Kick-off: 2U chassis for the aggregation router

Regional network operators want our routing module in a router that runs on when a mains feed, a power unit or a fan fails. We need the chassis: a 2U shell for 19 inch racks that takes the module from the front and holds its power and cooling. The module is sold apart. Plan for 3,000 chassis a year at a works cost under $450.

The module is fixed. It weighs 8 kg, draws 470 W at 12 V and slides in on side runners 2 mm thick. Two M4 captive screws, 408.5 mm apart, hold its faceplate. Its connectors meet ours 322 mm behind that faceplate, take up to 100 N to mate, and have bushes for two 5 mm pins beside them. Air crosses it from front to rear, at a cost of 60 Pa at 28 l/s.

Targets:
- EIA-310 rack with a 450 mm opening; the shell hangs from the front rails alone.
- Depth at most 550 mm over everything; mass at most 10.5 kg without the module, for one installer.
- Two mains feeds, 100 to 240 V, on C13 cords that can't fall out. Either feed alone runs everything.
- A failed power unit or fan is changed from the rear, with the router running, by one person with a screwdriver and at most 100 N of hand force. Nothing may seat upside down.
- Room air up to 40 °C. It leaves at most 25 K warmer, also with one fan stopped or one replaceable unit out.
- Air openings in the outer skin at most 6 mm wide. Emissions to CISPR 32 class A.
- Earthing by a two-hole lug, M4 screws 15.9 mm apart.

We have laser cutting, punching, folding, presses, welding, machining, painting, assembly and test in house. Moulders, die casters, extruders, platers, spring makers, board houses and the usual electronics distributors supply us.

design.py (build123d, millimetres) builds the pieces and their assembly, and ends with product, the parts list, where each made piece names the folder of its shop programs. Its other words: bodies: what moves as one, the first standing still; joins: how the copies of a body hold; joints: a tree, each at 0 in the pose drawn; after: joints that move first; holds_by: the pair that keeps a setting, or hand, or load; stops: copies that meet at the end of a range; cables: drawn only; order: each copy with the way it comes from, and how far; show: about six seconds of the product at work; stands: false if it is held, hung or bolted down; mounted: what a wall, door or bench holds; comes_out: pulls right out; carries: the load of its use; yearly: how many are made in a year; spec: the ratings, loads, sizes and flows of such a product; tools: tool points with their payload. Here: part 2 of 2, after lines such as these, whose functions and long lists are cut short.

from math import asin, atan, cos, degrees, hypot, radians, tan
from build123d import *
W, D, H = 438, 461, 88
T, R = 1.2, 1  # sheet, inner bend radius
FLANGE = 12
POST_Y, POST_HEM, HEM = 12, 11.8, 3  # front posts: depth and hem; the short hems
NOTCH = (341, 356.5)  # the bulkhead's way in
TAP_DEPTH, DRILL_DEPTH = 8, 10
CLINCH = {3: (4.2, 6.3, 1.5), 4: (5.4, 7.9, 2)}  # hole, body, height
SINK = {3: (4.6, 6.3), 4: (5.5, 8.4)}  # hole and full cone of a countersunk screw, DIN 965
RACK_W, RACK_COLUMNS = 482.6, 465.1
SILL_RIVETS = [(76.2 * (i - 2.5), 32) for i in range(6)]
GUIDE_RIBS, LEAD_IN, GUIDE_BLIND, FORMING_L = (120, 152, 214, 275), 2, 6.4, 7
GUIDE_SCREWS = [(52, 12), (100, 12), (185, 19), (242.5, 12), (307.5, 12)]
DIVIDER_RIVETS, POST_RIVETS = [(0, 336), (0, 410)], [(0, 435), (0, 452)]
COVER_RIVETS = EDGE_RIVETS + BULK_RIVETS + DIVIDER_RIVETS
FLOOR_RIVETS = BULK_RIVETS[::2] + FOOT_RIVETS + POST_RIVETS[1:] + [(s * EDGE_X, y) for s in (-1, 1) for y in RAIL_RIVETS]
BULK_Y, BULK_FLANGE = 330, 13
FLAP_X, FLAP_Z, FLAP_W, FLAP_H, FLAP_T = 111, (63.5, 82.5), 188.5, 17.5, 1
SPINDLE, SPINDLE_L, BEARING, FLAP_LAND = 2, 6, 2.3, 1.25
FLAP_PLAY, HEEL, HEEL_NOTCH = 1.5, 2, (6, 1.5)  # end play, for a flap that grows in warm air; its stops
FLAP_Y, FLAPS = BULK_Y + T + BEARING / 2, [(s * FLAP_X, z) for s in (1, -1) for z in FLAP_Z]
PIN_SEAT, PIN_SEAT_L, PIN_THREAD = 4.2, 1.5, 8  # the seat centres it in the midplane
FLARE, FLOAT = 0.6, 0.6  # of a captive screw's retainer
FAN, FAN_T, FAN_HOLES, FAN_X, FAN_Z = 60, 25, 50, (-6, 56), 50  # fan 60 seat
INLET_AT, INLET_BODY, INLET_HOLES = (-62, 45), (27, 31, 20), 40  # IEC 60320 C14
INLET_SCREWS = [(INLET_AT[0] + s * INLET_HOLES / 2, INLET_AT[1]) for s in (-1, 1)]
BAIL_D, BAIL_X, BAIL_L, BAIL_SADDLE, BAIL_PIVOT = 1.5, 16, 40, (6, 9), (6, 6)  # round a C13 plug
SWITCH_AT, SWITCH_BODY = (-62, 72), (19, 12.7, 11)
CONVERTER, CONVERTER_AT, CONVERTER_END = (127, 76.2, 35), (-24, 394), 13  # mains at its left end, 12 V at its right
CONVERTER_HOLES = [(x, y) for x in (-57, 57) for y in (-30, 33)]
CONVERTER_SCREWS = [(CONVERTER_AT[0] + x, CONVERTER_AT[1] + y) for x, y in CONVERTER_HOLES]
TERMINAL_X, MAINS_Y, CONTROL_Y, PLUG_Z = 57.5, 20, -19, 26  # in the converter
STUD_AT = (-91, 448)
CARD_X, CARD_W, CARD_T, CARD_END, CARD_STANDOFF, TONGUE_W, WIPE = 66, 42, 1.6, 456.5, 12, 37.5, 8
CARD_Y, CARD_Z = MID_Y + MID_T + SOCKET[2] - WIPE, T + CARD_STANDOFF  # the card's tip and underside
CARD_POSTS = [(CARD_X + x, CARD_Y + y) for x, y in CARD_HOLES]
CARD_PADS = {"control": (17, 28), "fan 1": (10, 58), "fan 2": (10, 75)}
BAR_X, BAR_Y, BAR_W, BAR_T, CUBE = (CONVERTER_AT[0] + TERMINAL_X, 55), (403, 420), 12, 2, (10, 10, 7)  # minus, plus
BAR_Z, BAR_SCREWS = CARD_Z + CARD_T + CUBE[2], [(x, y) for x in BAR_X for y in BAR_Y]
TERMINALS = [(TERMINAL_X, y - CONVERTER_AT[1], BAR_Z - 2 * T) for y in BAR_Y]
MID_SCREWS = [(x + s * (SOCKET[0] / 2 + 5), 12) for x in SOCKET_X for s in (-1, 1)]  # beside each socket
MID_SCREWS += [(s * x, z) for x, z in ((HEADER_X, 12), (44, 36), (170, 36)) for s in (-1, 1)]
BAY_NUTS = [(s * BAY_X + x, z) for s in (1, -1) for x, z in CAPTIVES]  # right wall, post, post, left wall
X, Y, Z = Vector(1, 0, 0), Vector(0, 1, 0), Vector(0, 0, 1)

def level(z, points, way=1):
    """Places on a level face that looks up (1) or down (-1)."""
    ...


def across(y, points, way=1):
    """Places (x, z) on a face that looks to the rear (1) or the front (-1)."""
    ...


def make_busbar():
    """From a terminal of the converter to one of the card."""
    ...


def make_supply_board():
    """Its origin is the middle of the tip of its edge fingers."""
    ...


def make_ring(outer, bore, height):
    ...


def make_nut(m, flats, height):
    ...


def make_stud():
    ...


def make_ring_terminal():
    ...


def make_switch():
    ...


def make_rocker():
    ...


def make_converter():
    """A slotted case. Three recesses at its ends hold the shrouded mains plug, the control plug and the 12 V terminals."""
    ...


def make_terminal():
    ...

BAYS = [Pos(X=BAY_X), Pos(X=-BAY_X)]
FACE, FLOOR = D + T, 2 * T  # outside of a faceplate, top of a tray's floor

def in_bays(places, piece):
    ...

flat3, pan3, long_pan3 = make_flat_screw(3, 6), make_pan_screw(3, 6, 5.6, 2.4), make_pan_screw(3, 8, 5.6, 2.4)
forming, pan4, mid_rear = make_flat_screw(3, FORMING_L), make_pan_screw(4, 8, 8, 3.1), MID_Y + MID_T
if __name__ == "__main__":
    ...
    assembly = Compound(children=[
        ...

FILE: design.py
        *in_bays(across(FACE + 3, INLET_SCREWS), long_pan3),  # Inlet screw
        *in_bays(across(FACE, [SWITCH_AT]), make_switch()),  # Mains switch
        *in_bays(across(FACE, [SWITCH_AT]), make_rocker()),  # Rocker
        *in_bays(level(FLOOR, [CONVERTER_AT]), make_converter()),  # Converter
        *in_bays(level(T, CONVERTER_SCREWS, -1), flat3),  # Converter screw
        *in_bays(level(T, [STUD_AT]), make_stud()),  # Earth stud

        *in_bays(level(FLOOR, [STUD_AT]), make_ring_terminal()),  # Earth terminal
        *in_bays(level(FLOOR + 0.8, [STUD_AT]), make_ring(6, 3.2, 0.5)),  # Earth washer
        *in_bays(level(FLOOR + 1.3, [STUD_AT]), make_nut(3, 5.5, 2.4)),  # Earth nut
        *in_bays(level(CARD_Z, [(CARD_X, CARD_Y)]), make_supply_board()),  # Supply board
        *in_bays(level(T, CARD_POSTS), make_ring(CLINCH[3][0], 3, CARD_STANDOFF)),  # Board standoff
        *in_bays(level(CARD_Z + CARD_T, CARD_POSTS), pan3),  # Board screw
        *in_bays(level(CARD_Z + CARD_T, BAR_SCREWS[2:]), make_terminal()),  # Board terminal
        *in_bays(level(BAR_Z, [(sum(BAR_X) / 2, y) for y in BAR_Y]), make_busbar()),  # Busbar
        *in_bays(level(BAR_Z + BAR_T, BAR_SCREWS), make_ring(9, 4.3, 0.5)),  # Busbar washer
        *in_bays(level(BAR_Z + BAR_T + 0.5, BAR_SCREWS), pan4),  # Busbar screw
    ])


def copies(name, first, last):
    return [f"{name}-{i}" for i in range(first, last + 1)]


VOLTS, WATTS, LOSS, FAN_WATTS, RATED = 12, 470, 45, 15, 550  # WATTS: the module's
LOAD = WATTS + 4 * FAN_WATTS  # on the one converter that is left when a feed fails
IN_SUPPLY = {"Supply tray": 1, "Supply lid": 1, "Faceplate": 1, "Handle": 2, "Handle screw": 4, "Lid rivet": 10, "Face rivet": 6,
             "Baffle": 1, "Baffle rivet": 4, "Bay finger strip": 6, "Screw retainer": 2,
             "Fan frame": 2, "Fan screw": 8, "Mains inlet": 1, "Inlet nut": 2, "Inlet screw": 2, "Mains switch": 1, "Converter": 1,
             "Converter screw": 4, "Earth stud": 1, "Earth terminal": 1, "Earth washer": 1, "Earth nut": 1,
             "Supply board": 1, "Board standoff": 4, "Board screw": 4, "Board terminal": 2, "Busbar": 2, "Busbar washer": 4, "Busbar screw": 4}
SUPPLIES = {1: "right supply", 2: "left supply"}
PULL, UNDO, OFF, LIFT = 120, 9 * 360, 18, 135  # a supply's way out, turns that free a screw, the rocker's throw, the retainer's
SHUT, BLOWN = -round(degrees(asin((BEARING - FLAP_T) / 2 / FLAP_H)), 1), 70  # a flap on the bulkhead, and in the full draught

OPEN = round(degrees(atan(2 * HEEL / SPINDLE) + asin(BEARING / hypot(2 * HEEL, SPINDLE))))  # a flap on its heels


def of(n, name):
    """The copies of a piece in supply n."""
    count = IN_SUPPLY.get(name, 2)
    return copies(name, (n - 1) * count + 1, n * count)


def put(names, way, travel=20):
    return {"put": names, "from": list(way), "travel": travel}


def both_sides(name, count, way=1):
    return [put(copies(name, 1, count), X * way), put(copies(name, count + 1, 2 * count), -X * way)]


def supply_steps(n):
    def step(name, way, travel=20, part=slice(None)):
        return put(of(n, name)[part], way, travel)

    def round_about(name, first, *ways):
        """Copies that come from several sides: so many from each."""
        for way, count in ways:
            yield step(name, way, part=slice(first, first := first + count))

    face = [{"put": of(n, "Faceplate")}, step("Inlet nut", -Y), put(of(n, "Screw retainer") + of(n, "Captive screw"), Y),
            step("Handle", Y), step("Handle screw", -Y), put(of(n, "Fan frame") + of(n, "Fan rotor"), -Y, 30), step("Fan screw", Y),
            put(of(n, "Mains inlet") + [f"Cord retainer-{n}"], Y, 35), step("Inlet screw", Y), put(of(n, "Mains switch") + [f"Rocker-{n}"], Y, 25),
            step("Supply lid", -Y, 45), step("Lid rivet", Z, part=slice(3))]
    return [{"group": f"face {n}", "steps": face},
            {"group": f"card {n}", "steps": [{"put": of(n, "Supply board")}, step("Board terminal", Z)]},
            {"group": SUPPLIES[n], "steps": [
                {"put": of(n, "Supply tray")}, step("Board standoff", -Z), step("Earth stud", -Z), step("Earth terminal", Z), step("Earth washer", Z),
                step("Earth nut", Z), step("Converter", Z, H), step("Converter screw", -Z),
                {"put": [f"@card {n}"], "path": [[0, 0, 1.5], [0, PULL, 0]]}, step("Board screw", Z),
                step("Busbar", Z, H), step("Busbar washer", Z), step("Busbar screw", Z),
                step("Baffle", Z, H), *round_about("Baffle rivet", 0, (X, 2), (-X, 2)),
                {"put": [f"@face {n}"], "path": [[0, 8, 0], [0, 0, H]]},
                *round_about("Lid rivet", 3, (X, 2), (-X, 2), (-Y, 3)), *round_about("Face rivet", 0, (X, 1), (-X, 1), (Y, 4)),
                *round_about("Bay finger strip", 0, (Z, 4), (X, 1), (-X, 1))]},
            put([f"@{SUPPLIES[n]}"], Y, PULL)]


def wiring(n):
    """Live through fuse and switch, neutral, earth to its stud, the converter's five control leads, and each fan's four."""
    def cable(d, colour, *ends):
        return {"d": d, "finish": f"{colour} plastic",
                "through": [[SUPPLIES[n], [BAYS[n - 1].position.X + x, y, z], list(way)] for (x, y, z), way in ends]}

    inlet = {k: (INLET_AT[0] + x, FACE - INLET_BODY[2] - 7, INLET_AT[1] + z) for k, x, z in (("L", 7, 3), ("N", -7, 3), ("E", 0, 7))}
    switch = [(SWITCH_AT[0] + s * 3.5, FACE - SWITCH_BODY[2] - 6, SWITCH_AT[1]) for s in (1, -1)]
    mains, control = (Vector(*CONVERTER_AT, FLOOR + PLUG_Z) + plug for plug in ((-TERMINAL_X, MAINS_Y), (TERMINAL_X, CONTROL_Y)))
    pad = {k: Vector(CARD_X + x, CARD_Y + y, CARD_Z + CARD_T) for k, (x, y) in CARD_PADS.items()}
    lane = STUD_AT[0] - 2  # between the converter and the tray's side
    cables = [cable(2.5, "brown", (inlet["L"], -Y), (switch[0], Y)), cable(2.5, "brown", (switch[1], -Y), (mains - Y * 4, -Z)),
              cable(2.5, "blue", (inlet["N"], -Y), (mains + Y * 4, -Z)),
              cable(2.5, "green", (inlet["E"], -Y), ((lane + 12, STUD_AT[1] - 22, 55), -X), ((lane, STUD_AT[1] - 22, 25), -Z),
                    ((STUD_AT[0], STUD_AT[1] - 12, FLOOR + 1.6), Y))]
    for pin, colour in enumerate(("black", "white", "grey", "blue", "yellow")):
        cables.append(cable(1.2, colour, (control + Y * 2 * (pin - 2), Z), (pad["control"] + Y * 2 * pin, -Z)))
    for i, x in enumerate(FAN_X):  # the leads lie on the frames and come down beside them, out of the blades' draught
        for pin, colour in enumerate(("black", "red", "yellow", "blue")):
            y, top, side = D - FAN_T + 2 + 1.5 * (4 * i + pin), FAN_Z + FAN / 2 + 0.6, FAN_X[1] + FAN / 2
            header = pad[f"fan {i + 1}"] + X * 2.54 * pin
            cables.append(cable(1.2, colour, ((x, y, top), X), ((side, y, top), X), ((side + 6, y - 10, top - 14), -Y),
                                (header + Z * 20, -Z), (header, -Z)))
    return cables


def made(folder, material, finish, **more):
    return {"folder": folder, "material": material, "finish": finish, **more}


def bought(name, finish="zinc steel", **more):
    return {"bought": name, "finish": finish, **more}


def thread(d, pitch, start, end, male=True):
    return {"male": male, "d": d, "pitch": pitch, "from": list(start), "to": list(end)}


def flat_screw(name, m, pitch, length):
    return bought(name, material="steel", threads=[thread(m, pitch, (0, 0, (m - SINK[m][1]) / 2), (0, 0, -length))])


STEEL, GREY, ZINC, SHADE = "galvanised steel DX51D", "#969691 paint", "#a9bac4 zinc steel", "#4a4e50 zinc steel"
BLIND_RIVET = bought("blind rivet 2.4 x 6, countersunk, ISO 15980", material="steel", set=True)
FLAT_M3 = flat_screw("countersunk screw M3 x 6, cross recess, DIN 965", 3, 0.5, 6)
CAPTIVE = f"captive panel screw M3, cross recess, flare-mounted, spring loaded, float {FLOAT}"
FAN_UNIT = f"fan 60 x 25 12 V {FAN_WATTS} W 60 CFM 450 Pa, with speed input and tacho"
INLET = "C14 inlet 250 V 10 A with fuse T8A and wire cord retainer"
ON_MIDPLANE = copies("Signal header", 1, 2) + ["Power header-1"] + copies("Feed fuse", 1, 2)  # on its front

product = {
    "name": "2U aggregation router chassis with two supplies",
    "yearly": 3000,
    "pieces": {
        "Base": made("base", STEEL, GREY, inside=SHADE),
        "Cover": made("cover", STEEL, GREY),
        "Ear": made("ear", "mild steel S235", ZINC),
        "Retaining block": made("block", "free-cutting steel 11SMnPb30", "nickel"),
        "Sill": made("sill", STEEL, SHADE),
        "Finger strip": made("finger_strip", "stainless spring steel 301", "stainless steel", flexible=True),
        "Right guide": made("right_guide", "PC-ABS V0", "#b9a93a plastic"),
        "Left guide": made("left_guide", "PC-ABS V0", "#b9a93a plastic"),
        "Bulkhead": made("bulkhead", STEEL, "zinc steel"),
        "Flap": made("flap", "PC-ABS V0", "black plastic"),
        "Flap keeper": made("keeper", "PC-ABS V0", "black plastic"),
        "Divider": made("divider", STEEL, "zinc steel"),
        "Rear post": made("post", STEEL, "zinc steel"),
        "Supply rail": made("rail", STEEL, "zinc steel"),
        "Midplane": made("midplane", "FR4", "green"),
        "Insulator": made("insulator", "PC V0", "black plastic"),
        "Guide pin": made("guide_pin", "cold-heading steel C10C", "zinc steel", threads=[thread(4, 0.7, (0, 0, -PIN_THREAD), (0, 0, -PIN_SEAT_L - 0.7))]),
        "Supply tray": made("tray", STEEL, ZINC),
        "Supply lid": made("lid", STEEL, ZINC),
        "Faceplate": made("faceplate", STEEL, ZINC),
        "Baffle": made("baffle", STEEL, "zinc steel"),
        "Bay finger strip": made("bay_fingers", "stainless spring steel 301", "stainless steel", flexible=True),
        "Busbar": made("busbar", "copper", "tin"),
        "Handle": made("handle", "aluminium 6061-T4", "aluminium"),
        "Supply board": made("supply_board", "FR4", "green"),
        "Supply socket": bought("card-edge power socket 12 V 60 A, solder tails", "black plastic", material="PBT-GF30 V0", grams=9),
        "Signal header": bought("backplane signal header 3 x 8, solder tails", "black plastic", material="PBT-GF30 V0", grams=10),
        "Power header": bought("backplane power header, 4 blades of 30 A, solder tails", "black plastic", material="PBT-GF30 V0", grams=12),
        "Feed fuse": bought("mini blade fuse 30 A in a board holder for 30 A", "black plastic", material="PA6 V0", grams=2),
        "Board terminal": bought("solder terminal M4 85 A", "tin", material="brass", threads=[thread(4, 0.7, (0, 0, CUBE[2]), (0, 0, 0), False)]),
        "Earth lug": bought("two-hole compression earth lug, 10 mm2", "tin", material="copper"),
        "Screw retainer": bought(CAPTIVE, material="steel", set=True),
        "Captive screw": bought(CAPTIVE, material="steel", threads=[thread(3, 0.5, (0, 0, -1), (0, 0, -5))]),
        "Fan frame": bought(FAN_UNIT, "black plastic", material="PBT-GF30 V0", grams=55),
        "Fan rotor": bought(FAN_UNIT, "black plastic", material="PBT-GF30 V0", grams=25),
        "Mains inlet": bought(INLET, "black plastic", material="PA6 V0", grams=20),
        "Cord retainer": bought(INLET, "stainless steel", material="stainless steel 304"),
        **dict.fromkeys(("Mains switch", "Rocker"), bought("rocker switch 250 V 10 A, snap-in", "black plastic", material="PA6 V0")),
        "Converter": bought(f"AC-DC converter 100-240 V to 12 V {RATED} W in a vented case, full load in air of 60 C, with filter, overload and heat cut-out, "
                            "droop current share, OR-ing stage, enable input, DC-OK contact and PMBus", "aluminium", material="aluminium", grams=520,
                            threads=[thread(3, 0.5, (*p, 0), (*p, TAP_DEPTH), False) for p in CONVERTER_HOLES]
                            + [thread(4, 0.7, (x, y, z), (x, y, z - TAP_DEPTH), False) for x, y, z in TERMINALS]),
        "Lug washer": bought("toothed lock washer M4, DIN 6798 A", material="steel"),
        "Earth washer": bought("toothed lock washer M3, DIN 6798 A", material="steel"),
        "Earth terminal": bought("ring terminal M3, serrated", "tin", material="copper"),
        **dict.fromkeys(("Floor rivet", "Wall rivet", "Top rivet", "Lid rivet", "Face rivet", "Baffle rivet"), BLIND_RIVET),
        **dict.fromkeys(("Block screw", "Converter screw"), FLAT_M3),
        "Ear screw": flat_screw("countersunk screw M4 x 8, cross recess, DIN 965", 4, 0.7, 8),
        **dict.fromkeys(("Guide screw", "Keeper screw"), flat_screw(f"countersunk thread-forming screw 3 x {FORMING_L} for plastics", 3, -1.1, FORMING_L)),
        **dict.fromkeys(("Midplane screw", "Handle screw", "Inlet screw"), bought("ISO7045 M3x8")),  # with locking patches
        **dict.fromkeys(("Bay nut", "Inlet nut"), bought("CLINCH M3")),
        "Wall nut": bought("CLINCH M4"), "Pin nut": bought("ISO10511 M4"), "Earth nut": bought("ISO4032 M3"),
        "Midplane standoff": bought("STANDOFF M3x8"), "Board standoff": bought("STANDOFF M3x12"), "Earth stud": bought("STUD M3x10"),
        "Board screw": bought("ISO7045 M3x6"), **dict.fromkeys(("Lug screw", "Busbar screw"), bought("ISO7045 M4x8")), "Busbar washer": bought("DIN137 M4"),
        "Fan screw": bought("TAPPING 4.2x9.5"),
    },
    "bodies": {
        "shell": ["Base-1"],
        **{body: [copy for name in IN_SUPPLY for copy in of(n, name)] for n, body in SUPPLIES.items()},
        **{f"fan {i}": [f"Fan rotor-{i}"] for i in range(1, 5)},
        **{f"screw {i}": [f"Captive screw-{i}"] for i in range(1, 5)},
        **{f"switch {n}": [f"Rocker-{n}"] for n in SUPPLIES},
        **{f"retainer {n}": [f"Cord retainer-{n}"] for n in SUPPLIES},
        **{f"flap {i}": [f"Flap-{i}"] for i in range(1, 5)},
    },
    "joins": [
        ["Finger strip-1", "Sill-1", "glue"],  # conductive transfer tape
        *[[c, f"Supply {host}-{n}", "glue"] for n in SUPPLIES for c, host in zip(of(n, "Bay finger strip"), ["lid"] * 4 + ["tray"] * 2)],
        ["Insulator-1", "Bulkhead-1", "glue"],
        *[[c, "Midplane-1", "solder"] for c in copies("Supply socket", 1, 2) + ON_MIDPLANE],
        *[[c, f"Supply board-{n}", "solder"] for n in SUPPLIES for c in of(n, "Board terminal")],
        # Clinch nuts, standoffs and studs hold by sheet that flows into their groove, not by interference
        *[[c, "Base-1", "press"] for c in copies("Wall nut", 1, 12) + ["Bay nut-1", "Bay nut-4"]],
        *[[c, "Rear post-1", "press"] for c in copies("Bay nut", 2, 3)],
        *[[c, "Bulkhead-1", "press"] for c in copies("Midplane standoff", 1, len(MID_SCREWS))],
        *[[c, f"Supply tray-{n}", "press"] for n in SUPPLIES for c in of(n, "Board standoff") + of(n, "Earth stud")],
        *[[c, f"Faceplate-{n}", "press"] for n in SUPPLIES for c in of(n, "Inlet nut")],
        *[[c, f"Faceplate-{n}", "stake"] for n in SUPPLIES for c in of(n, "Screw retainer")],
        *[[f"Mains switch-{n}", f"Faceplate-{n}", "snap"] for n in SUPPLIES],
    ],
    "joints": [
        *[{"name": body, "type": "slide", "on": "shell", "moves": body, "at": [BAYS[n - 1].position.X, D, H / 2], "axis": [0, 1, 0], "range": [0, PULL],
           "comes_out": True, "after": {f"screw {i}": UNDO for i in (2 * n - 1, 2 * n)}} for n, body in SUPPLIES.items()],
        # A captive screw stays on its supply, but the thread that it leaves is the shell's bay nut
        *[{"name": f"screw {i}", "type": "screw", "on": SUPPLIES[(i + 1) // 2], "moves": f"screw {i}", "at": [x, FACE, z], "axis": [0, 1, 0],
           "pitch": 0.5, "range": [0, UNDO], "comes_out": True} for i, (x, z) in enumerate(BAY_NUTS, 1)],
        *[{"name": f"fan {i}", "type": "hinge", "on": SUPPLIES[(i + 1) // 2], "moves": f"fan {i}", "at": [x, D, FAN_Z], "axis": [0, 1, 0]}
          for i, x in enumerate([bay.position.X + x for bay in BAYS for x in FAN_X], 1)],
        *[{"name": f"switch {n}", "type": "hinge", "on": body, "moves": f"switch {n}", "at": [BAYS[n - 1].position.X + SWITCH_AT[0], FACE, SWITCH_AT[1]],
           "axis": [0, 0, 1], "range": [0, OFF], "holds_by": [f"Rocker-{n}", f"Mains switch-{n}"]} for n, body in SUPPLIES.items()],
        *[{"name": f"retainer {n}", "type": "hinge", "on": body, "moves": f"retainer {n}", "axis": [1, 0, 0], "range": [0, LIFT], "holds_by": "hand",
           "at": [BAYS[n - 1].position.X + INLET_AT[0], FACE + BAIL_PIVOT[1], INLET_AT[1] + BAIL_PIVOT[0]]} for n, body in SUPPLIES.items()],
        *[{"name": f"flap {i}", "type": "hinge", "on": "shell", "moves": f"flap {i}", "at": [x, FLAP_Y, z], "axis": [1, 0, 0],
           "range": [SHUT, OPEN], "holds_by": "load"} for i, (x, z) in enumerate(FLAPS, 1)],
    ],
    "stops": [{"joint": body, "at": 0, "between": [f"Faceplate-{n}", "Base-1"]} for n, body in SUPPLIES.items()]
    + [{"joint": f"flap {i}", "at": end, "between": [f"Flap-{i}", "Bulkhead-1"]} for i in range(1, 5) for end in (SHUT, OPEN)],
    "cables": wiring(1) + wiring(2),  # plugged in before the case is shut; their slack, plugs and sleeved crimps are left out
    "order": [
        {"put": ["Base-1"]}, *[{"put": [f"Bay nut-{i}"], "path": [[0, -5, 0], [-s * FLANGE, 0, 0], [0, 0, H]]} for i, s in ((1, 1), (4, -1))],
        *both_sides("Wall nut", 6, -1),
        put(["Sill-1"], Y, 30), put(copies("Floor rivet", 1, 6), -Z), put(["Finger strip-1"], Z),
        *both_sides("Retaining block", 1, -1), *both_sides("Block screw", 2),
        put(["Right guide-1"], -X), put(["Left guide-1"], X), *both_sides("Guide screw", len(GUIDE_SCREWS)),
        {"group": "midplane", "steps": [
            {"put": ["Midplane-1"]}, put(copies("Supply socket", 1, 2), Y), put(ON_MIDPLANE, -Y),
            put(copies("Guide pin", 1, 2), Y), put(copies("Guide pin", 3, 4), -Y), put(copies("Pin nut", 1, 2), -Y), put(copies("Pin nut", 3, 4), Y)]},
        {"group": "bulkhead", "steps": [
            {"put": ["Bulkhead-1"]}, put(copies("Midplane standoff", 1, len(MID_SCREWS)), -Y), put(["Insulator-1"], Y),
            put(copies("Flap", 1, 4), Y), put(copies("Flap keeper", 1, 4), Y), put(copies("Keeper screw", 1, 4), -Y),
            put(["@midplane"], Y, 45), put(copies("Midplane screw", 1, len(MID_SCREWS)), Y)]},
        {"put": ["@bulkhead"], "path": [[0, NOTCH[0] + 1 - BULK_Y, 0], [0, 0, H]]}, *both_sides("Wall rivet", 3),
        *both_sides("Supply rail", 1, -1), put(["Divider-1"], Z, H),
        {"group": "post", "steps": [{"put": ["Rear post-1"]}, put(copies("Bay nut", 2, 3), -Y)]}, put(["@post"], Y, 45),
        put(copies("Wall rivet", 7, 8), Y), put(copies("Floor rivet", 7, len(SILL_RIVETS + FLOOR_RIVETS)), -Z),
        {"put": ["Cover-1"], "path": [[0, -2 * HEM, 0], [0, 0, 20]]}, put(copies("Top rivet", 1, len(COVER_RIVETS + POST_RIVETS)), Z),
        *both_sides("Ear", 1), *both_sides("Ear screw", 4), *both_sides("Earth lug", 1), *both_sides("Lug washer", 2), *both_sides("Lug screw", 2),
        *supply_steps(1), *supply_steps(2),
    ],
    "show": [
        {"light": True, "move": {f"{name} {i}": angle for name, angle in (("fan", 1440), ("flap", BLOWN)) for i in range(1, 5)}, "seconds": 1.5, "steady": True},
        {"move": {"switch 1": OFF, "retainer 1": LIFT, "screw 1": UNDO, "screw 2": UNDO}, "seconds": 1},
        {"move": {"right supply": PULL, "flap 1": SHUT, "flap 2": SHUT}, "seconds": 1.5},
        {"move": {"right supply": 0, "flap 1": BLOWN, "flap 2": BLOWN}, "seconds": 1.5},
        {"move": {"screw 1": 0, "screw 2": 0, "retainer 1": 0, "switch 1": 0}, "seconds": 1},
    ],
    "carries": [{"on": ["Right guide-1", "Left guide-1"], "newtons": 80}],  # the routing module, which is sold apart
    "stands": False, "mounted": ["Ear-1", "Ear-2"],
    "spec": {
        "size": [RACK_W, None, H], "volts": 230, "watts": LOAD + LOSS, "amps": {"Busbar-1": round(LOAD / VOLTS)},
        "mates": [["Ear-1", "rack 19 2U"], ["Mains inlet-1", "C14"], ["Faceplate-1", "fan 60 seat"]],
        "swap": {"pull": [0, 1, 0], "grip": "Handle-1", "release": "screw 1", "tools": True, "undo": copies("Captive screw", 1, 2)},
        "air": {"in": [0, -1, 0], "watts": WATTS + LOSS, "rise": 15},
    },
}
